Our contractors keep asking for something against dock in grassland. Spraying the whole field kills the clover and wastes product. I want a camera-guided spot sprayer, carried on the tractor's front linkage, that wets only the weeds. It needs 6 m working width, up to 12 km/h and 200 l of spray. Leaves are up to 120 mm high, and one shot may wet at most 200 mm across on the ground. For tall grass the spraying height must go up by at least 120 mm. It has to follow ground that tilts 5° against the tractor, or drops away 5° toward the ends.

The hitch is ISO 730 category 2: 28 mm lower pins, 825 mm span, 25.4 mm top pin, 610 mm mast height. The front PTO is ISO 500 type 1 at 1000 rpm. The electrics run on 24 V, with 1.5 kW in all. Keep it under 900 kg filled, and under 1.8 m high at work so the driver sees over it. On the road it must be under 3.0 m wide, and it must pass a 3.2 m shed door. Getting to road width or back should take half a minute at most, worked from the seat; getting out to lock it is fine. It needs DIN 11030 boards and lamps fed from the seven-pole plug. One person must be able to park it full on a 10° slope. It lives outdoors, in wet grass and herbicide.

We'll build about 40 a year, and each may cost us €26,000 in parts and labour, so there's little money for tooling. We're an ordinary farm machinery works with machining, sheet metal, welding and painting. Around us are foundries, forges, plastics moulders, platers, spring makers, profile suppliers and electronics assemblers. Hydraulics and spray fittings come from the usual trade catalogues.

The designer's answer:

## What the field and the road ask

At 12 km/h the machine moves 3.3 m/s, so a valve that needs 5 ms opens within 17 mm of travel. A 5° cross slope moves the ground by 2,370 × tan 5° = 207 mm at the outer wheels. A rigid boom can't follow that.

I size the castors for 4 kN each, the rating of a 400 kg implement wheel. The loads on the linkage use an estimated 800 kg filled, with its centre 0.77 m ahead of the lower hitch pins.

## Choices that set the layout

| Question | Chosen | Alternative, and why it loses |
|---|---|---|
| Small patch | 90 valves at 66.7 mm, 15° fans | An 80° fan at 447 mm wets 2 × 447 × tan 40° = 750 mm |
| Road width | Three 2 m bars, the outer two folding up | Folded back, a wing reaches about 0.9 m past the hitch pins, into the tractor |
| Fold cylinder | Long, anchored beyond the middle | Anchored on the near side member it must close to 358 mm with 331 mm of stroke, which leaves no room for piston, gland and ends |
| Ground following | Pendulum headstock, floating wings, four castors | A rigid mount misses by 207 mm |
| Electricity | Own 28 V alternator | A 12 V, 25 A socket gives 300 W; the fold motor alone takes 24 × 45 = 1,080 W |
| Tank | Saddle over the pump | Ahead of the pump it sits about 0.23 m further out: 200 × 9.81 × 0.23 = 450 N m more on the linkage |

## Hitting one plant

Each 2 m bar has one manifold with 30 cartridge valves, each directly over its tip. A fan is 2 × 447 × tan 7.5° = 118 mm wide on the soil, and 151 mm with the bar raised 125 mm. Neighbours overlap on anything below about 190 mm.

The tips give 0.3 l/min at 3 bar, so 27 l/min with all open; the pump gives 50. The manifold is fed at its middle. Each half carries 4.5 l/min, at no more than about 1.25 m/s where the valve noses narrow the 16.5 mm gallery.

Three cameras stand 2 m apart, with their hoods ending 1,246 mm up. If the 85° lens angle lies across the boom, each sees 2 × (1,246 − 120) × tan 42.5° = 2.06 m at leaf height.

## Lifting a wing

A wing with its castor weighs about 84 kg, centred 1.08 m from the hinge: 84 × 9.81 × 1.08 = 890 N m. The 40/22 cylinder pulls with 877 mm² × 10 MPa = 8.8 kN.

| Wing | Lever | Torque at 100 bar |
|---|---|---|
| 6° below level | 174 mm | 1,530 N m |
| Level | 186 mm | 1,630 N m |
| Folded, 100° | 69 mm | 600 N m |

The lever is shortest where the wing stands almost over its hinge. Load-holding valves act as the brake, a float position lets the wing follow the ground, and the piston bottoms at both ends of the fold. For the road a spring bolt 100 mm above the hinge enters the wing's lug. I size it for 4 kN; 0.5 g outward, less the wing's inward lean, asks 84 × 9.81 × (0.5 × 1.06 − 0.19) ÷ 0.1 = 2.8 kN. With the wheels left down, about 21 kg of castor sits 125 mm further out and takes 21 ÷ 84 × 0.125 = 0.03 m off that lean: 84 × 9.81 × (0.5 × 1.06 − 0.16) ÷ 0.1 = 3.0 kN. Inward the lean adds: 84 × 9.81 × (0.5 × 1.06 + 0.19) ÷ 0.1 = 5.9 kN, so the clevis must be set to let the piston bottom before the bolt bears.

The 80 × 80 × 4 wing beam sees 890 N m ÷ 28,000 mm³ = 32 MPa. Hinge pins are 30 mm 42CrMo4, in flanged bronze bushes.

## Hanging the frame from one pin

The frame swings ±6° on a 35 mm pin. Its weight hangs 0.52 m ahead of the pivot sleeve, and two rollers 315 mm below the pin take the pitching. The pin is therefore pulled with 7.6 kN × 0.52 ÷ 0.315 = 12.5 kN. That goes through a thrust bearing under a solid head, and each roller presses its hard skid with about 6.2 kN. The roller axes point at the pivot, so they roll as the frame swings. Shims bring both into contact.

Two 27 N/mm springs at ±350 mm centre the frame with 115 N m a degree. Rubber buffers end the swing, and a hand-set pin locks it for the road, because the folded frame is top-heavy.

## Wheels and spraying height

Each castor's slider runs 125 mm along a slotted plate and is clamped by M12 screws. A jack screw carries it while the clamp is loose. The wheel trails the kingpin by 150 mm.

With 150 mm of slot the folded machine would be 3,001 mm wide when the wheels are fully down and the castors hang. With 125 mm it's 3,001 − 2 × 25 × cos 10° = 2,952 mm, so the wheels can stay down on the road. Lamps in front of the centre bar would then end 1,476 − 980 = 496 mm inside the edge, where 400 mm is allowed. Their holders therefore reach out past the bar: the lamps end 1,476 − 1,095 = 381 mm inside, the boards 94 mm. Blocks 25 mm thick leave room for the lamp cables in front of the folding wings.

## Making forty a year

The cost aim rules out press tools and casting patterns. Nearly everything is sawn tube and laser-cut plate, welded in jigs.

| Pieces | Material | Process, and what it asks |
|---|---|---|
| Frame, wings, headstock, castor arms | S355 box section | Sawn and jig-drilled; straight or mitred ends |
| Ears, lugs, gussets | S355 plate | Laser; eyes that must line up are finished after welding |
| Bush sleeves | S355 thick tube | Faced, then bored in line after welding |
| Kingpins, axles | S355 bar | Turned, welded in |
| Hinge and pendulum pins | 42CrMo4 | Turned, zinc plated |
| Deck; bar sheets; drive plate | S235, 4, 2 and 6 mm | Laser; bar sheets and drive plate folded |
| Manifolds | 6063-T6 | Hollow profile from one simple extrusion die brings the gallery; drilled, tapped, reamed, anodised |
| Tank | HDPE, 6 mm | Rotational moulding: one low-cost mould, rounded corners |
| Camera housings | 6061-T6 | Milled, anodised |
| Tip keepers; skids | Stainless 304; 450 HB wear steel | Laser |
| Driver boards | FR4 | Etched, populated, varnished |

Valves, tips, cylinders, power pack, pump, alternator, wheels, wheel chocks, filters and the other electronics are bought.

## Drive, hoses and cables

The PTO turns the pump directly, and a 3:1 belt turns the alternator at 3,000 rpm. Two batteries buffer the fold motor. A hose, a power cable and a camera cable reach each wing through a 27-link carrier. Either stop button drops the contactor for valves and power pack.

## Building and servicing it

The welded frame gets its headstock first. Then come the pump drive, batteries and power pack, and the tank is lowered over the first two and strapped down. Cabinet, guards, wings, cylinders and castors follow. The bars are built on the bench and screwed to pads; rail, masts, lamps, leg, stands and chocks close the job.

Both belt guards come off with the tank in place. Each manifold has a flush cock near both ends.

## Check against the brief

| Target | Verdict |
|---|---|
| 6 m width | Met: 90 × 66.7 mm |
| 12 km/h | To be tested, with the image processing |
| 200 l | Met: about 215 l to the brim |
| Leaves to 120 mm | Fans met; camera cover to be tested |
| Patch 200 mm | Met with one valve open: 151 mm at most; raised, two neighbours wet 151 + 67 = 218 mm, and three wet at least 118 + 133 = 251 mm at any height, so the software must bar both |
| Height range 120 mm | Met: 125 mm |
| Tilt and end drop 5° | Met: 6° each |
| Hitch, PTO | Met: 28 mm pins, 825 mm span, 25.4 mm top pin 610 mm up, type 1 stub |
| 24 V, 1.5 kW | 24 V met; 28 V × 55 A = 1.54 kW isn't shown at 3,000 rpm and hot: the maker's output curve must settle it |
| 900 kg filled | To be weighed: estimate 800 kg |
| 1.8 m at work | Met: 1.49 m, or 1.61 m raised |
| 3.0 m road width | Met: 2.76 m over the boards with wheels wound up, 2.95 m with wheels fully down and castors hanging |
| 3.2 m door | Met: 2.67 m, or 2.80 m with the wheels fully down, which leaves 0.40 m to lift it off the ground |
| Half a minute | Not shown: at most 0.43 l a wing at 2 l/min, 26 s for both in turn from the cab box, without end cushions and lowering brake; to be timed, with a larger pump if it takes over 30 s; lowered wheels can stay down |
| Boards, lamps | Met at every wheel height: 282 mm boards, lamps at most 381 mm inside the edge, ISO 1724 socket |
| Parking full on 10° | To be tested: no brake holds the wheels against 800 × 9.81 × sin 10° = 1.4 kN, so the frame carries two wheel chocks. Their faces rise at 31°, so on the slope a wheel would still have to climb 31 − 10 = 21° to get over. If the chocked wheels and the stands' feet bear half the weight, wet grass must grip with 2 × tan 10° = 0.35; that and tipping to be tested, estimate 23° with the rear stands down |
| Outdoors, wet grass, herbicide | Open: paint, zinc, stainless valves and FKM seals are chosen, but must be soaked in the herbicides used |
| €26,000 | Not costed: quotes and work hours must be added up before release; stock tube, bought hydraulics and tooling kept to a tank mould and a profile die serve it |

Still to be solved:
- Without the rear stands the full machine tips back at 3° to 4°, so parking always includes them. That can't rest on memory: a sign beside each lower link pin tells the driver to let down both stands before uncoupling. A sign can be missed, so an interlock or self-dropping stands must back it up.
- At full droop only about 2 mm is left between neighbouring bars, which weld tolerances can use up: covers and chassis must be shortened.
- Empty mass adds up to about 570 kg, over my 500 kg budget: about 70 kg must come out of the steelwork.

design.py (build123d, millimetres) builds the pieces and their assembly, and ends with product, the parts list, where each made piece names the folder of its shop programs. Its other words: bodies: what moves as one, the first standing still; joins: how the copies of a body hold; joints: a tree, each at 0 in the pose drawn; stops: copies that meet at the end of a range; loops: pins that close a linkage; couples: gears, screws, belts and cables; springs: their two ends; cables: drawn only; order: each copy with the way it comes from, and how far; show: about six seconds of the product at work; stands: false if it is held, hung or bolted down; mounted: what a wall, door or bench holds; carries: the load of its use; yearly: how many are made in a year; spec: the ratings, loads, sizes and flows of such a product; drives: what moves each axis; tools: tool points with their payload. Part 1 of 5:

FILE: design.py
"""Camera-guided spot sprayer for a tractor's front linkage: 6 m boom, 90 switched nozzles, 200 l tank."""
import math
from contextlib import contextmanager
from functools import cache

from build123d import *

# x runs along the boom, y from the bar's face toward the tractor, z up from the ground.

# ---------------------------------------------------------------- sizes
# Box sections: across the next axis, across the one after, wall
BEAM_TUBE, HEAVY_TUBE, SIDE_TUBE, POST_TUBE = (80, 80, 3), (80, 80, 4), (80, 50, 4), (50, 50, 3)
BRACE_TUBE, BEARER_TUBE, MAST_TUBE, BOOM_TUBE, REAR_TUBE = (40, 40, 3), (50, 30, 3), (40, 40, 2), (30, 50, 2), (50, 80, 4)
CROWN_TUBE, ARM_TUBE, UPRIGHT_TUBE, STALK_TUBE = (70, 70, 4), (40, 60, 4), (40, 80, 4), (30, 30, 2)
PIVOT_TUBE, CROSS_TUBE, STUB_TUBE = (100, 100, 5), (60, 80, 5), (50, 50, 4)
LEG_TUBE = POST_TUBE  # 2 a side round the sliding tube, for the seam's bead, the tubes' tolerances and the powder
BEAM, POST, BRACE = BEAM_TUBE[0], POST_TUBE[0], BRACE_TUBE[0]
SPACER_TUBE = {6: (10, 1.5), 10: (15, 2), 12: (18, 2.5)}  # round a bolt of that size, welded into a box section and dressed flush
CLEAR = {3: 3.4, 4: 4.5, 5: 5.5, 6: 6.6, 8: 9, 10: 11, 12: 13.5}
CLINCH = {4: (5.4, 7.9, 2), 6: (8.7, 11, 4)}  # a clinch nut's hole, body and height
COARSE = {3: 0.5, 4: 0.7, 5: 0.8, 6: 1, 8: 1.25, 10: 1.5, 12: 1.75, 16: 2}

# Nozzle bar: three equal modules
MODULE, NOZZLES, BAR_L, SHEET = 2000, 30, 1980, 2
PITCH = MODULE / NOZZLES
NOZZLE_X = [(k - (NOZZLES - 1) / 2) * PITCH for k in range(NOZZLES)]
BAR_Z, BAR_FACE, BAR_DEPTH, BAR_SLOPE = 460, 118, 100, 11
SKIRT_Y, SKIRT_DROP, SKIRT_RELIEF = 56, 38, 14
STEP_Z, FLANGE_Y = 40, 50  # the chassis' step and the front edge of its top flange
TOP_SCREW_X, TOP_SCREW_Y = [475 * k for k in range(-2, 3)], 72
FACE_SCREW_X, FACE_SCREW_Z = [PITCH * k for k in (-13, -5, 5, 13)], 106
PLUG_X, PLUG_SCREWS, PLUG_WINDOW, PLUG_NOTCH = -290, [(-42, -14), (42, 14)], (58, 20), (100, 50)
GROMMET_X, GROMMET_Y, GROMMET_HOLE = 640, 79, 12  # sensor and lamp leads
MANIFOLD, MANIFOLD_R, MANIFOLD_L, GALLERY, MANIFOLD_Z = (36, 52), 2, 1970, 16.5, 24
MANIFOLD_Y = SKIRT_Y - MANIFOLD[0] / 2
MANIFOLD_SCREW_X, MANIFOLD_SCREW_DROP, MANIFOLD_SCREW_DEPTH = [PITCH * k for k in (-13, -9, -3, 3, 9, 13)], 17, 16
FLUSH_X = [PITCH * k for k in (-14, 14)]  # a cock at each end of the gallery, to prime, rinse and drain it
VALVE_THREAD, INLET_THREAD, END_THREAD = (14, 1, 15), (14, 1.5, 10), (18, 1.5, 10)  # diameter, pitch, depth
VALVE_SEAT, VALVE_THROAT, VALVE_LEAD, VALVE_NOSE = 10, 36, 11, 46  # the reamed bore for the nose's seal; its depth and its chamfer, clear of the gallery; the nose's reach
# ISO 8169 flat-fan tips of 15 degrees, 447 over the soil: each fan is 70 wide on leaves 180 high, and neighbours overlap below 190
NOZZLE_FLANGE, NOZZLE_D, NOZZLE_AF, NOZZLE_L, NOZZLE_BORE, ORIFICE = (15, 2), 12.3, 10, 11, 4, 0.6  # 0.3 l/min at 3 bar
TIP_SEAL, TIP_SQUEEZE = (11, 2), 0.4  # O-ring on the tip's flange: bore, cord
TIP_POCKET = (15.5, 3)  # the drill's point is the ring's seat: pressure drives the ring outward, into the wedge
KEEPER, KEEPER_TIPS, KEEPER_SCREWS, KEEPER_THREAD = (370, 30, 3), 6, [PITCH * k for k in (-2, 0, 2)], 9  # holds six tips by their flats
KEEPER_X = [PITCH * KEEPER_TIPS * k for k in range(-2, 3)]
SPACER_AF, SPACER_L, SPACER_THREAD = 12, BAR_DEPTH - 2 * SHEET, 12
BOARD, BOARD_Z, BOARD_LIFT = (300, 66, 1.6), 83, 6.5  # valve driver board
BOX, BOX_WALL, BOX_LID, BOX_SCREWS = (416, 76, 29), 2.5, 3, [(x, y) for x in (-3 * PITCH, 3 * PITCH) for y in (-31, 31)]  # its sealed box
LEAD_ENTRIES = [(-22 + 4.5 * (k % 8), 22 + 4 * (k // 8)) for k in range(NOZZLES // 2)]  # in each end wall: up from the middle, out from the floor
FEED_ENTRY, SENSOR_ENTRY = (19, 24), (6, 15)
BOARD_HOLES = [(x, y) for x in (-144, 144) for y in (-27, 27)] + [(x, -1) for x in (-72, 0, 72)]
SOCKET_X, SOCKET_Y = [(k - (NOZZLES - 1) / 2) * 9 for k in range(NOZZLES)], -24
FEED_AT, SENSOR_AT, CENTRE_TILT_AT = (-105, 22), (52, 24), (270, 96)
PAD, PAD_Z = (100, 66, 12), 545
HANGER_X = (MODULE - 8.5 * PITCH, MODULE + 6.5 * PITCH)

# Centre frame
CARRIER_L, CARRIER_Y, LOW_Z = 2030, BAR_DEPTH + PAD[2] + BEAM / 2, 545
LOW_TOP, CARRIER_BACK = LOW_Z + BEAM / 2, CARRIER_Y + BEAM / 2
SIDE_X, CHOCK, CHOCK_X = 440, (50, 220, 8), 425  # side members, and the chocks on them that keep the tank from sliding
FRAME_Y, TOP_RAIL_L, TOP_Z, POST_X, POST_FOOT = 500, 1572, 970, 740, 665
TOP_UNDER = TOP_Z - POST / 2
DIAGONAL_Z, DIAGONAL_ANGLE, DIAGONAL_RUN = 575, 37, POST_X - SIDE_X - POST
GUSSET, GUSSET_T = 145, 4
STAY_Z, STAY_ANGLE = 612, 20  # from each inner post's foot back to the pivot beam
TANK_STOP_X, TANK_STOP_L = (-240, 300), 60  # before and behind the tank's legs
BEARER_Y, DECK_Y, DECK_W, DECK_T = (355, 640, 885, 1025), (330, 1040), 824, 4
DECK_UNDER = LOW_Z - BEAM / 2 + BEARER_TUBE[1]
DECK_Z = DECK_UNDER + DECK_T
SHELF, SHELF_X, SHELF_SCREWS = (264, 190, 8), 315, [(x, y) for x in (-121, 121) for y in (-65, 65)]

# Wing and its fold
FOLD_X, FOLD_Z, FOLD_RANGE = 950, 630, (-6, 100)
WING_X, WING_Y, WING_Z, WING_HOLES = (885, 2565), 270, 725, (2400, 2510)
WING_TOP, WING_UNDER, WING_FACE = WING_Z + BEAM / 2, WING_Z - BEAM / 2, WING_Y - BEAM / 2
HANGER_FOOT = 515
SLEEVE_D, SLEEVE_L, HINGE_Y = 50, 180, 234
KING_SLEEVE_D = 60
BUSH, PIVOT_BUSH, KING_BUSH = (30, 38, 25, 46, 4), (35, 41, 30, 50, 4), (40, 46, 32, 52, 3)  # bore, seat, length, flange, its thickness
PLAY, END_PLAY, BUSH_PRESS = 0.1, 0.5, 0.08
BUSH_PLAY = 0.15  # 0.09 is left once the bush is pressed in
EAR_T, EAR_R, EAR_FOOT, EAR_PAD = 10, 32, 90, (124, 72, 8)  # the pad leads the front ear's load into the carrier's side walls
LUG_T, LUG_R, LUG_TOP, LUG_X = 8, 36, 120, (-30, 130)  # lapped on the beam's two side walls
EAR_GAP = SLEEVE_L + 2 * (BUSH[4] + END_PLAY)
HINGE_ARM_END, PIN_HEAD, PIN_THREAD = HINGE_Y + EAR_GAP / 2, (40, 6), 26
HINGE_PIN_L = EAR_GAP + 2 * EAR_T + END_PLAY  # the cap seats on the pin, and doesn't draw the ears together
RAM_X, RAM_Z, ANCHOR_X, ANCHOR_Z, RAM_STAGGER = 1070, 817, 400, 810, 27
RAM_L, RAM_TILT = math.hypot(RAM_X + ANCHOR_X, RAM_Z - ANCHOR_Z), math.degrees(math.atan2(RAM_Z - ANCHOR_Z, RAM_X + ANCHOR_X))
# The piston's bottoming is the wing's stop at both ends of the fold
RAM_OPEN, RAM_CLOSED = [math.hypot(FOLD_X + ANCHOR_X + (RAM_X - FOLD_X) * math.cos(turn) - (RAM_Z - FOLD_Z) * math.sin(turn),
                                   FOLD_Z - ANCHOR_Z + (RAM_Z - FOLD_Z) * math.cos(turn) + (RAM_X - FOLD_X) * math.sin(turn)) for turn in map(math.radians, FOLD_RANGE)]
BARREL_L, GLAND_L, PISTON_L, RAM_PIN, RAM_LUG_T, RAM_LUG_R, FORK_W = 853, 25, 30, 18, 12, 26, 32
BORE_START = BARREL_L - GLAND_L - PISTON_L - (RAM_OPEN - RAM_CLOSED)
RAM_PORTS = (BORE_START + 6, BARREL_L - GLAND_L - 6)
BOLT_R, BOLT_D, BOLT_STROKE, BOLT_THREAD = 100, 16, 16, (24, 1.5, 18)  # road lock: a spring bolt over each hinge enters the folded wing's lug
LOCK_X, LOCK_SCREWS, LOCK_T = 1420, 32, 5  # lashing points
TILT_X, TILT_SCREWS = 2270, 48  # inclinometer; all three stand on upright faces and read about y

# Cable carrier: corners of its middle line (x, z, radius), from the frame to the wing
CHAIN = [(745, 607, 0), (632, 607, 85), (632, 775, 78), (1130, 840, 900), (1386, 815, 105), (1386, 587, 110), (1262, 587, 0)]
CHAIN_W, CHAIN_H, CHAIN_WALL, CHAIN_PITCH, CHAIN_LINKS, CHAIN_CLOSES, CHAIN_BEND = 56, 40, 5, 44, 27, 7, (-6, 45)
CHAIN_Y, CHAIN_SCREWS, CHAIN_PLATE_T = CARRIER_BACK - CHAIN_W / 2 - 1, [(CHAIN_PITCH / 2, y) for y in (-14, 14)], 4

# Castors
KINGPIN_Y, OUTER_X, TRAIL, TYRE_R, TYRE_W, RIGHT_SWIVEL = FRAME_Y, 2370, 150, 205, 165, -18
WHEEL_PLATE, WHEEL_PLATE_Z, SLOT_X, HEIGHT_RANGE = (120, 230, 12), 660, 42, 125  # folded with its wheels fully down, the machine stays under 3 m wide
SLIDER, SLIDER_Z, SLIDER_SCREW_Z, KINGPIN_OFFSET = (120, 205, 15), 685, (825, 875), 78
INNER_X = POST_X + POST / 2 + WHEEL_PLATE[2] + KINGPIN_OFFSET
STUB_END = KINGPIN_Y - KINGPIN_OFFSET - WHEEL_PLATE[2]
SLEEVE_Z, RIB_INSET, RIB_T, RIB_R, FIN = 675, 46, 8, 42, (160, 122, 6)
JACK_Y, JACK_L, JACK_LUG, JACK_NUT, JACK_NUT_Z = -47, 200, (50, 60, 8), (40, 30, 12), 860  # an M12 screw carries each castor while its clamp is loose, and winds it up or down
SWIVEL_PIN = (12, KING_SLEEVE_D)  # keeps the inner castors trailing while parked; on the road it holds the outer ones as they hang
CROWN_Z, CROWN_X, ARM_X, ARM_TAIL = 610, (-145, 36), -120, 55
CROWN_UNDER = CROWN_Z - CROWN_TUBE[0] / 2
ARM_ANGLE, KNEE_Z, ARM_L = 45, TYRE_R + TRAIL, math.hypot(TRAIL, TRAIL)
KINGPIN_D, KINGPIN_BUTT, KINGPIN_L = 50, 100, SLEEVE_L + 2 * KING_BUSH[4] + END_PLAY
WHEEL_BEARING, HUB_L, AXLE_D, AXLE_BUTT, AXLE_THREAD = (25, 52, 15), 90, 32, 99, 22  # 6205 with two seals
HUB_SPACER, PIN_CAP, AXLE_CAP, CAP_T = (32, 3), 50, 32, 10
HUB_FLOAT = 0.5  # the outer bearing stops on the spacer, this far short of the hub's shoulder

# Headstock: ISO 730 category 2, on a pendulum pin
PIVOT_Y, PIVOT_Z, PIVOT_SLEEVE_L, SWING = 1105, 810, 144, 6
PIVOT_FACE, DOUBLER = PIVOT_Y - PIVOT_TUBE[0] / 2, (260, 78, 6)  # a doubler on each wall that the sleeve passes
PIVOT_SLEEVE_Y = PIVOT_FACE - DOUBLER[2] - 4
HEAD_Y, LINK_Z, MAST_HEIGHT, LINK_SPAN, LINK_GAP, TOP_LINK_GAP = 1260, 495, 610, 825, 56, 52
HEAD_FACE = HEAD_Y - BEAM / 2
LINK_PIN, TOP_PIN, HITCH_EAR_T, HITCH_REACH = 28, 25.4, 12, 65
LOWER_BEAM_L, HEAD_BEAM_L, UPRIGHT_X = 990, 280, 120
BOSS_Y, BOSS_END = PIVOT_SLEEVE_Y + PIVOT_SLEEVE_L + PIVOT_BUSH[4] + END_PLAY, HEAD_FACE + CROSS_TUBE[0] + 5
BOSS_L, BOSS_BORE, PIVOT_HEAD, THRUST = BOSS_END - BOSS_Y, PIVOT_BUSH[0], (50, 8), (35, 52, 12)  # thrust bearing 51107 under the pin's head: lifted and full, the frame pulls on it with 13 kN
THRUST_Y = PIVOT_SLEEVE_Y - PIVOT_BUSH[4] - THRUST[2]
PIVOT_THREAD, PIVOT_RELIEF, CASTLE_NUT, NUT_PIN, NUT_PIN_AT = (30, 2, 29), (27, 3), (46, 14, 23), (6, 45), 18.5  # the nut's flats, hexagon and whole height
# Two rollers, their axes pointing to the pivot, run on hard skids and take the frame's pitching; the shims are chosen at assembly, so that they touch
ROLLER, ROLLER_REACH, ROLLER_EAR = (17, 47, 21), 27, (18, 44, 8)  # bore, outside, width; the ear's radius, foot and thickness
ROLLER_GRIP, ROLLER_ANGLE = ROLLER[2] + 0.4 + 2 * ROLLER_EAR[2], math.degrees(math.atan2(PIVOT_Z - LINK_Z, SIDE_X))
SKID, SKID_SCREWS, SKID_PLATE_T, SHIM_T, SKID_RIB, SKID_RIB_X = (50, 176, 6), 150, 12, 2, (110, 70, 8), 427
SIDE_END = HEAD_FACE - ROLLER_REACH - ROLLER[1] / 2 - SKID[2] - SHIM_T - SKID_PLATE_T
SWING_PIN, SWING_PIN_X, SWING_GUIDE, SWING_GUIDE_L = (16, 155), 340, (25, 4), 135  # locks the pendulum for the road and for hitching: folded, the frame is top-heavy
SPRING_X, SPRING_D, SPRING_WIRE, SPRING_COILS, SPRING_FREE, SPRING_L = 350, 70, 9, 11, 222, 180  # two of 27 N/mm level the lifted frame with 115 N m a degree
SPRING_Z, SPIGOT, SPRING_SEAT_T = LINK_Z + BEAM / 2, (48, 10), 10
STOP_PLATE, STOP_RIB_T, BUFFER, REAR_BACK = (44, 140, 10), 6, (40, 30), PIVOT_Y + REAR_TUBE[1] / 2
STOP_Z = PIVOT_Z - (PIVOT_Z - LINK_Z - BEAM / 2) / math.cos(math.radians(SWING)) + (SIDE_X + BUFFER[0] / 2) * math.tan(math.radians(SWING)) + BUFFER[1]

# Tank: 215 l to the brim, a saddle over the pump
TANK_Y, TANK_W, TANK_FOOT_W, TANK_D, TANK_H, TANK_WALL = 760, 824, 790, 420, 842, 6
TANK_BELT, TANK_SHOULDER_R, TANK_FOOT_R, TANK_EDGE_R = 470, 135, 62, 52
ARCH_W, ARCH_H, ARCH_R = 300, 385, 95
FILLER_X, FILLER_D, COLLAR_D, TANK_TOP, RING_SCREWS, RING_PILOT = 178, 250, 346, 866, (140, 6), 3.6
FLUTE_X, FLUTE_Z, FLUTE_W, FLUTE_DEPTH = (-170, 85), (487, 780), 54, 12
STRAP_X, GROOVE_W, GROOVE_DRAFT, GROOVE_DEPTH, LEDGE_Z, POCKET_DEPTH, BLEND = (-305, 230), 70, 15, 16, 770, 46, (7, 11)
STRAP_W, STRAP_T, STRAP_HOOK, STRAP_FOOT, STRAP_BOLT = 30, 4, 24, 35, 22
INSERT_Z, INSERT = 720, (22, 36, 16)  # a blind boss, to which the strap is screwed under its hook: hole, flange, length
TICK, TICK_X, TICK_Z = (40, 5, 0.5), 310, range(410, 726, 105)  # level scale
WASHER = {8: (8.4, 16, 1.6), 12: (13, 24, 2.5)}
STRAP_PACKING = 2 * WASHER[8][2]  # washers under a strap's foot, as many as the moulding's height calls for
STRAP_Y = TANK_D / 2 - GROOVE_DEPTH + 1.5 * STRAP_T
SUMP_X, RETURN_AT, PORT_THREAD, PORT_HOLE, PORT_BOSS = 270, (310, 322), (33, 2), 38, 20
SUCTION, SUCTION_BORE = 32, 25  # 1.7 m/s at the pump's 50 l/min

# On the deck
PUMP_Z, ALTERNATOR_Z, DRIVE_Y, DRIVE_T, DRIVE_W, DRIVE_TOP, DRIVE_FOOT = 652, 833, 925, 6, 280, 914, 95
PUMP_SCREWS, PUMP_PORTS, ALTERNATOR_SCREWS = [(x, z) for x in (-40, 40) for z in (-40, 40)], [(-45, 790), (45, 790)], 52
DRIVE_SCREWS = [(x, y) for x in (-115, 115) for y in (955, 985)]
DRIVE_CHEEK, SHIELD_Z, SHIELD_L = (55, 280, 5), 907, 165  # the cheeks' reach forward, height and thickness; heat shield between alternator and tank
BELT_Y, BELT_W, BELT_T, PULLEY_R, SMALL_PULLEY_R = 953, 20, 4, 96, 32
GUARD_W, GUARD_DEPTH, GUARD_Z, DRIVE_CORNER, CONE_SCREWS = 226, 48, (553, 755, 892), 69, 52  # two guards: the lower comes off downward, the upper upward
GUARD_SCREWS, UPPER_GUARD_SCREWS = [[(x, z) for x in (-130, 130) for z in heights] for heights in ((600, 725), (780, 825))]
CONE_L, CONE_R = 225, 92  # reaches 110 past the stub: over the drive shaft's cross, and 50 over its guard (ISO 4254-1)
BATTERY, BATTERY_Y, BATTERY_BOLTS, BATTERY_BAR, BATTERY_RIM = (77, 181, 167), 645, (92, 690), (214, 30, 4), (214, 209, 6)
BATTERY_PLAY = 4  # in the rim, for the cases' tolerance
PACK_AT, PACK_Z, PACK_SCREWS = (21, 425), 627, 50
WASH, WASH_AT, WASH_SCREWS = (200, 175, 388), (-308, 422), [(x, y) for x in (-60, 60) for y in (-22, 55)]
DECK_GROMMET = 32
DECK_WAYS = [(-SUMP_X, TANK_Y, 70), (SUMP_X, TANK_Y, 70), *[(x, y, 44) for x, y in PUMP_PORTS], (270, 410, DECK_GROMMET), (-128, 573, DECK_GROMMET)]

# Cabinet and rinse tank
CABINET, CABINET_WALL, RINSE = (220, 170, 360), 2, (220, 230, 460)
VENT, VENT_Y, VENT_Z, ANTENNA_Y = 92, 26, (85, 275), 30  # the fan blows in below, the air leaves above
SHELF_Y, SHELF_TOP = PIVOT_FACE + SHELF[1] / 2, PIVOT_Z + PIVOT_TUBE[1] / 2 + SHELF[2]
ENTRIES = [(x, y) for y in (26, 52) for x in range(-75, 76, 30)]
LID_SCREWS = [(x, z) for x in (-101, 101) for z in (9, 351)]
PANEL, PANEL_Y, PANEL_SCREWS = (182, 320, 4), -71, [(x, z) for x in (-80, 80) for z in (-150, 150)]
DEVICES = {  # width, height, depth, middle across and up the panel
    "Vision computer": (130, 105, 62, 0, 95), "Ethernet switch": (130, 36, 55, 0, 18), "Converter": (130, 36, 42, 0, -28),
    "Fuse block": (76, 70, 40, 40, -100), "Contactor": (44, 60, 55, -56, -100)}

# Black rail, masts and cameras
RAIL_L, RAIL_Z, RAIL_STUB_X, RAIL_FOOT, RAIL_BOLTS = 920, 985, 420, (110, 64, 12), 80
STUB_Z = RAIL_Z + (BRACE - STUB_TUBE[1]) / 2
KNEE, KNEE_BOLT_Z = (100, 92, 8), 880  # with a third bolt, through the inner post, it takes the parking leg's moment
MAST_PLATE, MAST_BOLTS, MAST_FOOT, CENTRE_MAST_FOOT, MAST_TOP = (200, 78, 8), 160, 690, 903, 1250
MAST_Y = WING_FACE - MAST_PLATE[2] - MAST_TUBE[0] / 2
RAIL_Y, RAIL_UNDER = MAST_Y + MAST_TUBE[0] / 2 + BRACE / 2, RAIL_Z - BRACE / 2
BOOM_Y, CAMERA_Y, CAMERA, CAMERA_R = (-70, 228), -70, (90, 200, 46), 14
CAMERA_POCKET, CAMERA_POCKET_R, CAMERA_FLOOR, CAMERA_LID_T = (78, 164), 9, 10, 4
GASKET_W, GASKET_T, GASKET_SEAT = 4, 3, 2  # foam in a rebate inside the screws, squeezed by a third
REBATE, REBATE_R = [size + 2 * GASKET_W for size in CAMERA_POCKET], CAMERA_POCKET_R + GASKET_W
CAMERA_LID_SCREWS, CAMERA_LID_THREAD = [(x, y) for x in (-28, 28) for y in (-91, 91)], 9
LENS_Y, CAMERA_SCREW_Y, CAMERA_WAY_Y, CAMERA_WAY, MODULE_SCREWS = -50, (15, 40), 65, 14, 54
CAMERA_STUDS, STUD_L = CAMERA_LID_SCREWS[:2], 50  # they stand lower than the lens hood, and guard it
HOOD_D, HOOD_L, HOOD_THREAD, HOOD_BORE, WINDOW = 60, 34, (36, 1.5, 10), 28, (44, 3)

# Valves, filters and gauge
GROUP_X, GROUP_Y, GROUP_Z, GROUP_SCREWS, GROUP_PLATE = (-243, 278), 165, 920, 36, (70, 130, 8)
LINE_FILTER_X, LINE_FILTER_SCREWS = 522, 32
STALK_Y, STALK_TOP, STALK_WAY_Z, GAUGE_X, GAUGE_Z, GAUGE_PLATE, STEM_THREAD = 430, 1288, 1090, -330, 1434, (136, 44, 10), (16, 1.5)

# Parking leg: lengths along it from the foot
LEG_X, LEG_FOOT_Y, LEG_ANGLE, LEG_INNER_L, LEG_OUTER, LEG_PIN_AT = -RAIL_STUB_X, -270, 30, 720, (295, 832), 322
CHEEK_LOW, CHEEK_END = 723, 335
PARK_STEPS, LEG_STEP = 5, 29  # leg and stands have a hole for each 25 of the wheels' height
LEG_DROP = PARK_STEPS * LEG_STEP
LEG_LIFT, LEG_STOP_AT, LEG_STOP = 170, 520, 8  # the stop pin runs in a slot of the leg
LEG_PIN, CHEEK_T, FOOT_PLATE, FOOT_BOLTS = 12, 6, (120, 100, 8), [(x, y) for x in (-40, 40) for y in (-30, 30)]
GROUND_PAD, GROUND_PAD_AT, GROUND_PAD_TURN, JOCKEY_H, JOCKEY_R, JOCKEY_TRAIL, JOCKEY_SWIVEL = (400, 760, 8), (-385, -240), 4, 170, 62, 42, -28
LEG_FOOT_Z = GROUND_PAD[2] + JOCKEY_H + FOOT_PLATE[2]

# Rear stands, stowed: let down for parking with liquid in the tank, or on a slope
STAND_X, STAND_Y, STAND_MOUTH, STAND_PIN_AT = SIDE_X + (POST + LEG_TUBE[0]) / 2, 1010, 230, 70
STAND_DROP, STAND_TUBE_L = STAND_MOUTH - FOOT_PLATE[2] + HEIGHT_RANGE, LOW_TOP - STAND_MOUTH
STAND_STOP_AT, SPRING_PIN_L = STAND_TUBE_L + STAND_DROP + LEG_STOP / 2 + 0.05, 50
STAND_SIGN, STAND_SIGN_X = (120, 50, 1), 250  # beside each lower link pin

# Wheel chocks, each carried on a bar outside a side member
WHEEL_CHOCK_W, CHOCK_BAR, CHOCK_BAR_FOOT, CHOCK_BAR_Y, CHOCK_PIN_AT = 120, (146, 40, 8), (8, 64), 790, 133.2

# Warning boards (DIN 11030) and road lamps
SIGN, SIGN_AT, SIGN_SCREWS = (282, 282, 2), (1241, 614), [(1127, 520), (1127, 690)]
LAMP_X, LAMP_OUT, LAMP_Z, KNOB_Z, LAMP_SCREWS, HOLDER_T = 928, 115, 670, 531, 60, 3  # the knob, and the lamp's reach beyond it: it ends within 400 of the folded machine's edge
LAMP_BLOCK, LAMP_BLOCK_SCREWS = (96, 86, 25), [(x, z) for x in (-32, 32) for z in (-30, 30)]

RIGHT, LEFT, BACK, FRONT, UP, DOWN = (1, 0, 0), (-1, 0, 0), (0, 1, 0), (0, -1, 0), (0, 0, 1), (0, 0, -1)
STANDING = (Align.CENTER, Align.CENTER, Align.MIN)


# ---------------------------------------------------------------- sketches and features that many pieces share
def tan(angle):
    return math.tan(math.radians(angle))


def box_section(tube, plane):
    width, height, wall = tube
    with BuildSketch(plane) as section:
        RectangleRounded(width, height, 2 * wall)
        RectangleRounded(width - 2 * wall, height - 2 * wall, wall, mode=Mode.SUBTRACT)
    return section.sketch


def folded_section(line, thickness, plane=Plane.YZ):
    """Sheet folded along a middle line, with an inside radius of one thickness and a quarter."""
    with BuildSketch(plane) as section:
        with BuildLine():
            FilletPolyline(*line, radius=1.75 * thickness)
        trace(line_width=thickness)
    return section.sketch


def half_section(points):
    """The outline of a round piece about z, as (radius, z)."""
    with BuildSketch(Plane.XZ) as section:
        Polygon(*points, align=None)
    return section.sketch


def boss(diameter, spots, way, length, mode=Mode.ADD):
    with Locations(*[Plane(spot, z_dir=way) for spot in spots]):
        Cylinder(diameter / 2, length, align=STANDING, mode=mode)


def drill(diameter, spots, way, depth):
    boss(diameter, spots, way, depth, Mode.SUBTRACT)


def block(size, spots, mode=Mode.ADD):
    with Locations(*spots):
        Box(*size, align=STANDING, mode=mode)


def pilot_depth(thread, depth):
    return depth + 3 * COARSE[thread]


def blind_thread(thread, spots, way, depth):
    """A tapped hole with its deeper pilot and the drill's point."""
    core, deep = (thread - COARSE[thread]) / 2, pilot_depth(thread, depth)
    drill(thread, spots, way, depth)
    drill(2 * core, spots, way, deep)
    with Locations(*[Plane(spot, z_dir=way).offset(deep) for spot in spots]):
        Cone(core, 0.1, (core - 0.1) / tan(59), align=STANDING, mode=Mode.SUBTRACT)


def holes(diameter, spots):
    with Locations(*spots):
        Circle(diameter / 2, mode=Mode.SUBTRACT)


def pair(distance):
    return (-distance / 2, distance / 2)


def eye_outline(radius, left, right):
    """A lug: round about the origin, with straight flanks down to the two ends of its foot."""
    def touch(point, side):
        turn = math.atan2(point[1], point[0]) + side * math.acos(radius / math.hypot(*point))
        return radius * math.cos(turn), radius * math.sin(turn)

    with BuildSketch() as outline:
        with BuildLine():
            Polyline(touch(left, -1), left, right, touch(right, 1))
            ThreePointArc(touch(right, 1), (0, radius), touch(left, -1))
        make_face()
    return outline.sketch


def roof(y, below=0.0):
    """Height of the bar's sloping top above its lower edge, or of a layer below it."""
    return BAR_FACE + y * tan(BAR_SLOPE) - below / math.cos(math.radians(BAR_SLOPE))


def on_roof(x, y, below=0.0):
    return Pos(x, y, roof(y)) * Rot(X=BAR_SLOPE) * Pos(Z=-below)


ROOF_DOWN = tuple(-Plane(on_roof(0, 0)).z_dir)
COVER_LIP = SKIRT_Y - MANIFOLD[0] - 0.5  # closes the underside up to the manifold, but for a slit that drains it
COVER_LINE = [(COVER_LIP, SHEET / 2), (SHEET / 2, SHEET / 2), (SHEET / 2, roof(SHEET / 2, SHEET / 2)), (BAR_DEPTH, roof(BAR_DEPTH, SHEET / 2))]
CHASSIS_LINE = [(SKIRT_Y + SHEET / 2, -SKIRT_DROP), (SKIRT_Y + SHEET / 2, STEP_Z + SHEET / 2), (BAR_DEPTH - SHEET / 2, STEP_Z + SHEET / 2),
                (BAR_DEPTH - SHEET / 2, roof(BAR_DEPTH - SHEET / 2, 1.5 * SHEET)), (FLANGE_Y, roof(FLANGE_Y, 1.5 * SHEET))]
STRAP_LINE = [(-STRAP_FOOT, STRAP_PACKING + STRAP_T / 2), (0, STRAP_PACKING + STRAP_T / 2), (0, LEDGE_Z + STRAP_T / 2), (STRAP_HOOK, LEDGE_Z + STRAP_T / 2)]
DRIVE_LINE = [(DRIVE_FOOT, DRIVE_T / 2), (DRIVE_T / 2, DRIVE_T / 2), (DRIVE_T / 2, DRIVE_TOP - DECK_Z)]
SHIELD_LINE = [(-95, -45), (-50, 0), (50, 0), (95, -45)]
GUARD_LINE = [(1 - DRIVE_W / 2, SHEET / 2), (-GUARD_W / 2, SHEET / 2), (-GUARD_W / 2, GUARD_DEPTH - SHEET / 2),
              (GUARD_W / 2, GUARD_DEPTH - SHEET / 2), (GUARD_W / 2, SHEET / 2), (DRIVE_W / 2 - 1, SHEET / 2)]
RING_SPOTS = [(RING_SCREWS[0] * math.cos(2 * math.pi * (k + 0.5) / RING_SCREWS[1]), RING_SCREWS[0] * math.sin(2 * math.pi * (k + 0.5) / RING_SCREWS[1])) for k in range(RING_SCREWS[1])]


# ---------------------------------------------------------------- centre frame
def make_carrier():
    with BuildPart() as carrier:
        extrude(box_section(BEAM_TUBE, Plane.YZ), amount=CARRIER_L / 2, both=True)
    return carrier.part


def make_hinge_arm():
    with BuildPart() as arm:
        extrude(box_section(BEAM_TUBE, Plane.ZX), amount=HINGE_ARM_END - CARRIER_BACK)
    return arm.part


def make_ear_pad():
    with BuildPart() as pad:
        with BuildSketch():
            RectangleRounded(*EAR_PAD[:2], 8)
        extrude(amount=EAR_PAD[2])
    return pad.part


def make_hinge_ear():
    foot = LOW_TOP + EAR_PAD[2] - FOLD_Z
    with BuildPart() as ear:
        extrude(eye_outline(EAR_R, *[(x, foot) for x in pair(EAR_FOOT)]), amount=EAR_T)
        drill(BUSH[0], [(0, 0, 0)], UP, EAR_T)
    return ear.part


def make_lock_ear():
    # The hinge's rear ear: it closes the hinge arm's end, and carries the road lock
    waist = -EAR_R
    head = eye_outline(EAR_R - 2, *[(x, waist - BOLT_R) for x in pair(EAR_FOOT)])
    with BuildPart() as ear:
        with BuildSketch():
            with Locations((0, waist)):
                Rectangle(EAR_FOOT, FOLD_Z + waist - LOW_Z + EAR_FOOT / 2, align=(Align.CENTER, Align.MAX))
            with Locations((0, BOLT_R)):
                add(head)
        extrude(amount=EAR_T)
        drill(BUSH[0], [(0, 0, 0)], UP, EAR_T)
        drill(BOLT_THREAD[0], [(0, BOLT_R, 0)], UP, EAR_T)
    return ear.part


def make_side_member():
    with BuildPart() as member:
        extrude(box_section(SIDE_TUBE, Plane.ZX), amount=SIDE_END - CARRIER_BACK)
    return member.part


def make_deck_bearer():
    with BuildPart() as bearer:
        extrude(box_section(BEARER_TUBE, Plane.YZ), amount=SIDE_X - POST / 2, both=True)
    return bearer.part


def make_deck():
    with BuildPart() as deck:
        with BuildSketch():
            with Locations((0, sum(DECK_Y) / 2)):
                RectangleRounded(DECK_W, DECK_Y[1] - DECK_Y[0], 10)
            for x, y, diameter in DECK_WAYS:
                holes(diameter, [(x, y)])
            holes(CLEAR[8], [(x, TANK_Y + y) for x in STRAP_X for y in pair(2 * (STRAP_Y + STRAP_BOLT))])
            holes(CLEAR[8], DRIVE_SCREWS + [(x, BATTERY_BOLTS[1]) for x in pair(2 * BATTERY_BOLTS[0])])
            holes(CLEAR[8], [(WASH_AT[0] + x, WASH_AT[1] + y) for x, y in WASH_SCREWS])
            holes(CLEAR[10], [(PACK_AT[0], PACK_AT[1] + y) for y in pair(PACK_SCREWS)])
        extrude(amount=DECK_T)
    return deck.part


def make_tank_chock():
    with BuildPart() as chock:
        with BuildSketch():
            RectangleRounded(*CHOCK[:2], 12)
        extrude(amount=CHOCK[2])
    return chock.part


def make_tank_stop():
    with BuildPart() as stop:
        extrude(box_section(BEARER_TUBE, Plane.YZ), amount=TANK_STOP_L / 2, both=True)
    return stop.part


def make_inner_post():
    with BuildPart() as post:
        extrude(box_section(POST_TUBE, Plane.XY), amount=TOP_UNDER - LOW_TOP)
        drill(SPACER_TUBE[10][0], [(0, -POST / 2, KNEE_BOLT_Z - LOW_TOP)], BACK, POST)
    return post.part


def make_outer_post():
    with BuildPart() as post:
        extrude(box_section(POST_TUBE, Plane.XY), amount=TOP_UNDER - POST_FOOT)
    return post.part


def make_top_rail():
    with BuildPart() as rail:
        extrude(box_section(POST_TUBE, Plane.YZ), amount=TOP_RAIL_L / 2, both=True)
        drill(SPACER_TUBE[10][0], [(side * RAIL_STUB_X + x, -POST / 2, 0) for side in (-1, 1) for x in pair(RAIL_BOLTS)], BACK, POST)
        drill(SPACER_TUBE[6][0], [(side * LINE_FILTER_X + x, 0, POST / 2) for side in (-1, 1) for x in pair(LINE_FILTER_SCREWS)], DOWN, POST)
    return rail.part


DIAGONAL_L = DIAGONAL_RUN / math.cos(math.radians(DIAGONAL_ANGLE))
STAY_L = (PIVOT_FACE - FRAME_Y - POST / 2) / math.cos(math.radians(STAY_ANGLE))


def make_diagonal(length=DIAGONAL_L, angle=DIAGONAL_ANGLE):
    with BuildPart() as diagonal:
        extrude(box_section(BRACE_TUBE, Plane.YZ.offset(-BRACE)), amount=length + 2 * BRACE)
        for x, keep in ((0, Keep.TOP), (length, Keep.BOTTOM)):
            split(bisect_by=Plane((x, 0, 0), z_dir=(1, 0, -tan(angle))), keep=keep)
    return diagonal.part


def make_stay():
    return make_diagonal(STAY_L, STAY_ANGLE)


def make_gusset():
    with BuildPart() as gusset:
        with BuildSketch():
            Polygon((0, 0), (-GUSSET, 0), (-GUSSET, -6), (-6, -GUSSET), (0, -GUSSET), align=None)
            with Locations((-24, -24)):
                RectangleRounded(36, 36, 10, mode=Mode.SUBTRACT)
            for spot, turn in (((-88, -14), 0), ((-14, -88), 90)):
                with Locations(spot):
                    SlotOverall(32, 16, rotation=turn, mode=Mode.SUBTRACT)
            holes(8, [(-57, -20), (-20, -57), (-55, -55)])
        extrude(amount=GUSSET_T)
    return gusset.part


def make_wheel_plate():
    width, height, thickness = WHEEL_PLATE
    low, high = SLIDER_SCREW_Z[0] - HEIGHT_RANGE - WHEEL_PLATE_Z, SLIDER_SCREW_Z[1] - WHEEL_PLATE_Z
    with BuildPart() as plate:
        with BuildSketch():
            RectangleRounded(width, height, 6, align=(Align.CENTER, Align.MIN))
            with Locations([(x, (low + high) / 2) for x in pair(2 * SLOT_X)]):
                SlotOverall(high - low + 12.4, 12.4, rotation=90, mode=Mode.SUBTRACT)
        extrude(amount=thickness)
    return plate.part


def make_jack_lug():
    # Welded on the wheel plate's top edge at its front and sides; the slider comes up to its underside
    with BuildPart() as lug:
        with BuildSketch():
            with Locations((0, -KINGPIN_OFFSET - WHEEL_PLATE[2] - JACK_Y)):
                RectangleRounded(*JACK_LUG[:2], 4, align=(Align.CENTER, Align.MIN))
            holes(12.4, [(0, 0)])
        extrude(amount=JACK_LUG[2])
    return lug.part


def make_anchor_lug():
    inner, top = ANCHOR_X - SIDE_X + POST / 2, LOW_TOP - ANCHOR_Z
    with BuildPart() as lug:
        extrude(eye_outline(RAM_LUG_R, (inner - POST + 4, top), (55, top)), amount=RAM_LUG_T)
        with BuildSketch():
            Polygon((inner, top), (55, top), (inner + 25, top - 70), (inner, top - 70), align=None)
        extrude(amount=RAM_LUG_T)
        drill(RAM_PIN, [(0, 0, 0)], UP, RAM_LUG_T)
    return lug.part


def make_rear_post():
    with BuildPart() as post:
        extrude(box_section(REAR_TUBE, Plane.XY), amount=PIVOT_Z - PIVOT_TUBE[1] / 2 - LOW_TOP)
    return post.part


PIVOT_BEAM_L = 2 * SIDE_X + POST + 16


def make_pivot_beam():
    with BuildPart() as beam:
        extrude(box_section(PIVOT_TUBE, Plane.YZ), amount=PIVOT_BEAM_L / 2, both=True)
        drill(SLEEVE_D + 1, [(0, -PIVOT_TUBE[0] / 2, 0)], BACK, PIVOT_TUBE[0])  # the doublers locate the sleeve
    return beam.part


def make_doubler():
    length, height, thickness = DOUBLER
    with BuildPart() as doubler:
        with BuildSketch() as outline:
            half = [(length / 2, -12), (length / 2, 12), (SLEEVE_D, height / 2), (-SLEEVE_D, height / 2)]
            Polygon(*half, *[(-x, -y) for x, y in half], align=None)
            fillet(outline.vertices(), 10)
            holes(SLEEVE_D + 0.3, [(0, 0)])
        extrude(amount=thickness)
    return doubler.part


def make_sleeve(outside, bore, length):
    """It is bored after welding, so that the flanged bushes at its two ends stand in line."""
    with BuildPart() as sleeve:
        Cylinder(outside / 2, length, align=STANDING)
        drill(bore, [(0, 0, 0)], UP, length)
        chamfer(sleeve.edges().filter_by(GeomType.CIRCLE), 0.5)
    return sleeve.part


def make_hinge_sleeve():
    return make_sleeve(SLEEVE_D, BUSH[1], SLEEVE_L)


def make_kingpin_sleeve():
    tube = make_sleeve(KING_SLEEVE_D, KING_BUSH[1], SLEEVE_L)
    with BuildPart() as sleeve:
        add(tube)
        drill(SWIVEL_PIN[0] + 0.2, [(-KING_SLEEVE_D / 2, 0, SLEEVE_L / 2)], RIGHT, KING_SLEEVE_D)
    return sleeve.part


def make_pivot_sleeve():
    return make_sleeve(SLEEVE_D, PIVOT_BUSH[1], PIVOT_SLEEVE_L)


def make_shelf():
    with BuildPart() as shelf:
        with BuildSketch():
            RectangleRounded(*SHELF[:2], 8)
            with Locations((0, 39)):
                RectangleRounded(180, 56, 10, mode=Mode.SUBTRACT)
            holes(6, SHELF_SCREWS)
        extrude(amount=SHELF[2])
    return shelf.part


def make_skid_plate():
    # Its ear takes the pendulum's lock pin, in a slot that points to the pivot and so takes up the weldments' tolerance
    ear, top = SWING_PIN_X - SIDE_X, LOW_TOP + 6 - LINK_Z
    with BuildPart() as plate:
        with BuildSketch() as outline:
            Polygon((-30, -94), (80, 58), (34, top), (-34, top), (ear - 32, 16), (ear - 32, -16), align=None)
            fillet(outline.vertices(), 8)
            holes(6, [(Rot(Z=-ROLLER_ANGLE) * Pos(Y=y)).position for y in pair(SKID_SCREWS)])
            with Locations((ear, 0)):
                SlotCenterToCenter(6, SWING_PIN[0] + 0.6, rotation=math.degrees(math.atan2(LINK_Z - PIVOT_Z, SWING_PIN_X)), mode=Mode.SUBTRACT)
        extrude(amount=SKID_PLATE_T)
    return plate.part


def make_corner_rib(size):
    """A triangle with blunt tips, its square corner at the origin."""
    length, height, thickness = size
    with BuildPart() as rib:
        with BuildSketch():
            Polygon((0, 0), (length, 0), (length, 8), (8, height), (0, height), align=None)
        extrude(amount=thickness)
    return rib.part


def make_skid_rib():
    return make_corner_rib(SKID_RIB)


def make_skid_shim():
    with BuildPart() as shim:
        with BuildSketch():
            RectangleRounded(*SKID[:2], 6)
            holes(CLEAR[6], [(0, y) for y in pair(SKID_SCREWS)])
        extrude(amount=SHIM_T)
    return shim.part


SKID_SINK = 14


def make_skid():
    with BuildPart() as skid:
        with BuildSketch():
            RectangleRounded(*SKID[:2], 6)
        extrude(amount=SKID[2])
        with Locations([(0, y, SKID[2]) for y in pair(SKID_SCREWS)]):
            CounterSinkHole(CLEAR[6] / 2, SKID_SINK / 2, counter_sink_angle=90)
    return skid.part


def make_stop_plate():
    with BuildPart() as plate:
        with BuildSketch():
            Rectangle(*STOP_PLATE[:2], align=(Align.CENTER, Align.MIN))
            holes(8, [(0, HEAD_Y - REAR_BACK)])
        extrude(amount=STOP_PLATE[2])
    return plate.part


def make_stop_rib():
    # The web between the buffer's plate and the spring's seat
    with BuildPart() as rib:
        with BuildSketch():
            Rectangle(STOP_PLATE[1] - 8, SPRING_Z + SPRING_L - STOP_Z - STOP_PLATE[2], align=(Align.MIN, Align.MIN))
        extrude(amount=STOP_RIB_T)
    return rib.part


def make_spring_seat():
    half, rim = STOP_PLATE[0] / 2, SPRING_D / 2 + 2
    x, y = SPRING_X - SIDE_X, HEAD_Y - REAR_BACK
    with BuildPart() as seat:
        with BuildSketch() as outline:
            Polygon((-half, 0), (half, 0), (half, y + rim), (x - rim, y + rim), (x - rim, y - rim), (-half, y - rim), align=None)
            fillet([corner for corner in outline.vertices() if corner.Y > 1], 20)
        extrude(amount=SPRING_SEAT_T)
    return seat.part


def make_spigot():
    with BuildPart() as spigot:
        Cylinder(SPIGOT[0] / 2, SPIGOT[1], align=STANDING)
    return spigot.part


def make_centring_spring():
    return make_ring(SPRING_D - 2 * SPRING_WIRE, SPRING_D, SPRING_L)


def make_bar_pad():
    with BuildPart() as pad:
        with BuildSketch():
            RectangleRounded(*PAD[:2], 6)
            holes(8, [(x, 0) for x in pair(PITCH)])
        extrude(amount=PAD[2])
    return pad.part


# ---------------------------------------------------------------- headstock
def make_lower_beam():
    with BuildPart() as beam:
        extrude(box_section(HEAVY_TUBE, Plane.YZ), amount=LOWER_BEAM_L / 2, both=True)
        drill(SWING_GUIDE[0], [(SWING_PIN_X, -BEAM / 2, 0)], BACK, BEAM)
    return beam.part


def make_swing_guide():
    return make_spacer(SWING_GUIDE, SWING_GUIDE_L)


def make_roller_ear():
    radius, foot, thickness = ROLLER_EAR
    with BuildPart() as ear:
        extrude(eye_outline(radius, *[(x, -ROLLER_REACH) for x in pair(foot)]), amount=thickness)
        drill(ROLLER[0], [(0, 0, 0)], UP, thickness)
    return ear.part


def make_upright():
    with BuildPart() as upright:
        extrude(box_section(UPRIGHT_TUBE, Plane.XY), amount=MAST_HEIGHT - BEAM)
    return upright.part


def make_cross_bar():
    with BuildPart() as bar:
        extrude(box_section(CROSS_TUBE, Plane.YZ), amount=UPRIGHT_X - UPRIGHT_TUBE[0] / 2, both=True)
        drill(SLEEVE_D, [(0, -CROSS_TUBE[0] / 2, 0)], BACK, CROSS_TUBE[0])
    return bar.part


def make_head_beam():
    with BuildPart() as beam:
        extrude(box_section(HEAVY_TUBE, Plane.YZ), amount=HEAD_BEAM_L / 2, both=True)
    return beam.part


def make_pivot_boss():
    return make_sleeve(SLEEVE_D, BOSS_BORE, BOSS_L)


def make_link_ear(pin=LINK_PIN):
    # Takes an ISO 730 category 2 pin
    with BuildPart() as ear:
        extrude(eye_outline(EAR_R + 2, (-32, -HITCH_REACH), (32, -HITCH_REACH)), amount=HITCH_EAR_T)
        drill(pin + 0.5, [(0, 0, 0)], UP, HITCH_EAR_T)
    return ear.part


def make_top_ear():
    return make_link_ear(TOP_PIN)


def shaft_outline(steps):
    """Steps (diameter, length) that narrow along z, each ended with a chamfer."""
    points, z = [(0, 0), (steps[0][0] / 2 - 1, 0), (steps[0][0] / 2, 1)], 0
    for k, (diameter, length) in enumerate(steps):
        lead = 1 if k == len(steps) - 1 else 0.5
        points += [(diameter / 2, z)] * (k > 0) + [(diameter / 2, z + length - lead), (diameter / 2 - lead, z + length)]
        z += length
    return points + [(0, z)]


PIVOT_PIN = [PIVOT_HEAD, (PIVOT_BUSH[0] - BUSH_PLAY, BOSS_END - THRUST_Y - PIVOT_RELIEF[1]), (PIVOT_THREAD[0], PIVOT_THREAD[2])]
PIVOT_SHOULDER, CENTRE_HOLE = PIVOT_HEAD[1] + PIVOT_PIN[1][1], 4
HINGE_PIN = [PIN_HEAD, (BUSH[0] - BUSH_PLAY, HINGE_PIN_L)]
KINGPIN = [(KINGPIN_D, KINGPIN_BUTT), (KING_BUSH[0] - BUSH_PLAY, KINGPIN_L)]
AXLE = [(AXLE_D, AXLE_BUTT), (WHEEL_BEARING[0], HUB_L - END_PLAY)]


def make_shaft(steps, thread, depth):
    with BuildPart() as shaft:
        revolve(half_section(shaft_outline(steps)), Axis.Z)
        blind_thread(thread, [(0, 0, sum(length for _, length in steps))], DOWN, depth)
    return shaft.part


def make_pivot_pin():
    # Its head is turned from the solid, and a spring pin locks its castle nut
    end, relief = PIVOT_SHOULDER + PIVOT_THREAD[2], make_ring(PIVOT_RELIEF[0], PIVOT_THREAD[0] + 1, PIVOT_RELIEF[1])
    with BuildPart() as pin:
        revolve(half_section(shaft_outline(PIVOT_PIN)), Axis.Z)
        with Locations((0, 0, PIVOT_SHOULDER)):
            add(relief, mode=Mode.SUBTRACT)
        with Locations(Plane((0, 0, end), z_dir=DOWN)):
            Cone(CENTRE_HOLE * tan(30), 0.1, CENTRE_HOLE - 0.1 / tan(30), align=STANDING, mode=Mode.SUBTRACT)
        drill(NUT_PIN[0], [(-PIVOT_THREAD[0], 0, PIVOT_SHOULDER + PIVOT_RELIEF[1] + NUT_PIN_AT)], RIGHT, 2 * PIVOT_THREAD[0])
    return pin.part


def make_hinge_pin():
    return make_shaft(HINGE_PIN, 12, PIN_THREAD)


SWIVEL_HOLE, SWIVEL_HOLE_AT = SWIVEL_PIN[0] + 0.5, KINGPIN_BUTT + KING_BUSH[4] + SLEEVE_L / 2


def make_kingpin():
    shaft = make_shaft(KINGPIN, 12, PIN_THREAD)
    with BuildPart() as kingpin:
        add(shaft)
        drill(SWIVEL_HOLE, [(0, -KINGPIN_D / 2, SWIVEL_HOLE_AT)], BACK, KINGPIN_D)
    return kingpin.part


def make_axle():
    return make_shaft(AXLE, 10, AXLE_THREAD)


# ---------------------------------------------------------------- wings
WING_BOLTS = [middle + x for middle, span in ((LOCK_X, LOCK_SCREWS), (MODULE, MAST_BOLTS)) for x in pair(span)]


def make_wing_beam():
    root = WING_X[0]
    with BuildPart() as beam:
        extrude(box_section(HEAVY_TUBE, Plane.YZ), amount=WING_X[1] - root)
        drill(SPACER_TUBE[12][0], [(x - root, -BEAM / 2, 0) for x in WING_BOLTS], BACK, BEAM)
        drill(CLEAR[10], [(x - root, -BEAM / 2, 0) for x in WING_HOLES], BACK, BEAM)
        drill(4, [(TILT_X + x - root, -BEAM / 2, 0) for x in pair(TILT_SCREWS)], BACK, 10)  # this wall faces the tractor
    return beam.part


def make_wing_lug():
    # Its second hole comes before the road lock's bolt when the wing is folded
    eye, rim = (Rot(Z=90 - FOLD_RANGE[1]) * Pos(X=BOLT_R)).position, 22
    with BuildPart() as lug:
        with BuildSketch() as outline:
            Polygon((-LUG_R, -LUG_R), (LUG_X[1], eye.Y - rim), (LUG_X[1], LUG_TOP), (LUG_X[0], LUG_TOP), align=None)
            low_left, low_right = outline.vertices().sort_by(Axis.Y)[:2].sort_by(Axis.X)
            fillet(low_left, LUG_R)
            fillet(outline.vertices().sort_by_distance(low_right)[0], rim)
            fillet(outline.vertices().group_by(Axis.Y)[-1], 8)
            holes(SLEEVE_D + 0.3, [(0, 0)])
            holes(BOLT_D + 1, [eye])
        extrude(amount=LUG_T)
    return lug.part


def make_ram_lug():
    with BuildPart() as lug:
        extrude(eye_outline(RAM_LUG_R, (-40, WING_TOP - RAM_Z), (90, WING_TOP - RAM_Z)), amount=RAM_LUG_T)
        drill(RAM_PIN, [(0, 0, 0)], UP, RAM_LUG_T)
    return lug.part


def make_hanger():
    with BuildPart() as hanger:
        extrude(box_section(BRACE_TUBE, Plane.XY), amount=WING_UNDER - HANGER_FOOT)
    return hanger.part


def make_hanger_arm():
    with BuildPart() as arm:
        extrude(box_section(BRACE_TUBE, Plane.ZX), amount=WING_Y - BRACE / 2 - BAR_DEPTH - PAD[2])
    return arm.part

@cache
def chain_links():
    """Where each link of the cable carrier lies, in the plane (x, z): its first pin, and its turn."""
    with BuildLine() as line:
        FilletPolyline(*[corner[:2] for corner in CHAIN], radius=[r for _, _, r in CHAIN[1:-1]])
    pins = [Vector(CHAIN[0][:2])]
    for spot in line.wire().positions([k / 1000 for k in range(1001)]):
        if (spot - pins[-1]).length >= CHAIN_PITCH:
            pins.append(pins[-1] + (spot - pins[-1]).normalized() * CHAIN_PITCH)
    return [Pos(a) * Rot(Z=math.degrees(math.atan2((b - a).Y, (b - a).X))) for a, b in zip(pins, pins[1:CHAIN_LINKS + 1])]


def make_chain_plate(link, root, heel):
    """Reaches from the two corners of its seam to a carrier's end link."""
    near, far, half = 8, CHAIN_PITCH - 8, CHAIN_H / 2 + 3
    with BuildPart() as plate:
        with BuildSketch():
            Polygon(root, *[(link * Pos(corner)).position for corner in ((near, -half), (far, -half), (far, half))], heel, align=None)
            holes(CLEAR[5], [(link * Pos(spot)).position for spot in CHAIN_SCREWS])
        extrude(amount=CHAIN_PLATE_T)
    return plate.part


def make_frame_chain_plate():
    return make_chain_plate(chain_links()[0], (CHAIN[0][0] + 10, LOW_Z), (CHAIN[0][0] - CHAIN_PITCH, LOW_Z))


def make_wing_chain_plate():
    return make_chain_plate(chain_links()[-1], *[(HANGER_X[0] - BRACE / 2, PAD_Z - z) for z in pair(BRACE - 12)])


def make_wheel_stub():
    with BuildPart() as stub:
        extrude(box_section(SIDE_TUBE, Plane.ZX), amount=STUB_END - WING_Y - BEAM / 2)
    return stub.part


def make_wheel_fin():
    length, height, thickness = FIN
    with BuildPart() as fin:
        with BuildSketch():
            Polygon((0, 0), (0, height), (-22, height), (-length, 10), (-length, 0), align=None)
            holes(44, [(-42, 34)])
            holes(26, [(-28, 82)])
            holes(20, [(-98, 22)])
        extrude(amount=thickness)
    return fin.part


def make_lock_plate(eye=False):
    with BuildPart() as plate:
        with BuildSketch():
            RectangleRounded(66, BEAM - 4, 6)
            if eye:
                with Locations((0, 52)):
                    SlotOverall(72, 32, rotation=90)
                holes(16, [(0, 72)])
            holes(CLEAR[12], [(x, 0) for x in pair(LOCK_SCREWS)])
        extrude(amount=LOCK_T)
    return plate.part


def make_lock_eye():
    return make_lock_plate(eye=True)


# ---------------------------------------------------------------- castors
def make_slider():
    with BuildPart() as slider:
        with BuildSketch():
            Rectangle(*SLIDER[:2], align=(Align.CENTER, Align.MIN))
            holes(12, [(x, z - SLIDER_Z) for x in pair(2 * SLOT_X) for z in SLIDER_SCREW_Z])
        extrude(amount=SLIDER[2])
    return slider.part


def make_slider_rib():
    reach = SLIDER[2] - KINGPIN_OFFSET
    with BuildPart() as rib:
        extrude(eye_outline(RIB_R, (-52, reach), (52, reach)), amount=RIB_T)
        drill(KING_SLEEVE_D + 0.3, [(0, 0, 0)], UP, RIB_T)
        drill(CLEAR[12], [(0, JACK_Y, 0)], UP, RIB_T)
    return rib.part


def make_jack_nut():
    with BuildPart() as nut:
        with BuildSketch() as outline:
            with Locations((0, SLIDER[2] - KINGPIN_OFFSET - JACK_Y)):
                Rectangle(*JACK_NUT[:2], align=(Align.CENTER, Align.MIN))
            fillet(outline.vertices().group_by(Axis.Y)[-1], 8)
            holes(12, [(0, 0)])
        extrude(amount=JACK_NUT[2])
    return nut.part


def make_crown():
    with BuildPart() as crown:
        extrude(box_section(CROWN_TUBE, Plane.YZ.offset(CROWN_X[0])), amount=CROWN_X[1] - CROWN_X[0])
        drill(KINGPIN_D, [(0, 0, CROWN_TUBE[1] / 2)], DOWN, CROWN_TUBE[1])
    return crown.part


def make_castor_post():
    with BuildPart() as post:
        extrude(box_section(ARM_TUBE, Plane.XY.offset(-ARM_TAIL)), amount=CROWN_UNDER - KNEE_Z + ARM_TAIL)
        split(bisect_by=Plane((0, 0, 0), z_dir=(0, -tan(ARM_ANGLE / 2), 1)), keep=Keep.TOP)
    return post.part


def make_castor_arm():
    with BuildPart() as arm:
        extrude(box_section(ARM_TUBE, Plane.XY.offset(-ARM_TAIL)), amount=ARM_L + 2 * ARM_TAIL)
        split(bisect_by=Plane((0, 0, ARM_L), z_dir=(0, tan(ARM_ANGLE / 2), 1)), keep=Keep.BOTTOM)
        drill(AXLE_D, [(-ARM_TUBE[0] / 2, 0, 0)], RIGHT, ARM_TUBE[0])
    return arm.part


# ---------------------------------------------------------------- spacers and caps
def make_ring(bore, outside, length):
    with BuildPart() as ring:
        with BuildSketch():
            Circle(outside / 2)
            Circle(bore / 2, mode=Mode.SUBTRACT)
        extrude(amount=length)
    return ring.part


def make_spacer(tube, length):
    return make_ring(tube[0] - 2 * tube[1], tube[0], length)


def make_hub_spacer():
    return make_spacer(HUB_SPACER, HUB_L - 2 * WHEEL_BEARING[2])


def make_mast_spacer():
    return make_spacer(SPACER_TUBE[12], BEAM)


def make_rail_spacer():
    return make_spacer(SPACER_TUBE[10], POST)


def make_filter_spacer():
    return make_spacer(SPACER_TUBE[6], POST)


def make_pin_cap():
    return make_ring(CLEAR[12], PIN_CAP, CAP_T)


def make_axle_cap():
    return make_ring(CLEAR[10], AXLE_CAP, CAP_T)


# ---------------------------------------------------------------- nozzle bar
PAD_SCREW_X = [side * (x - MODULE) + d for side in (-1, 1) for x in HANGER_X for d in pair(PITCH)]
CHASSIS_L = BAR_L - 2 * SHEET
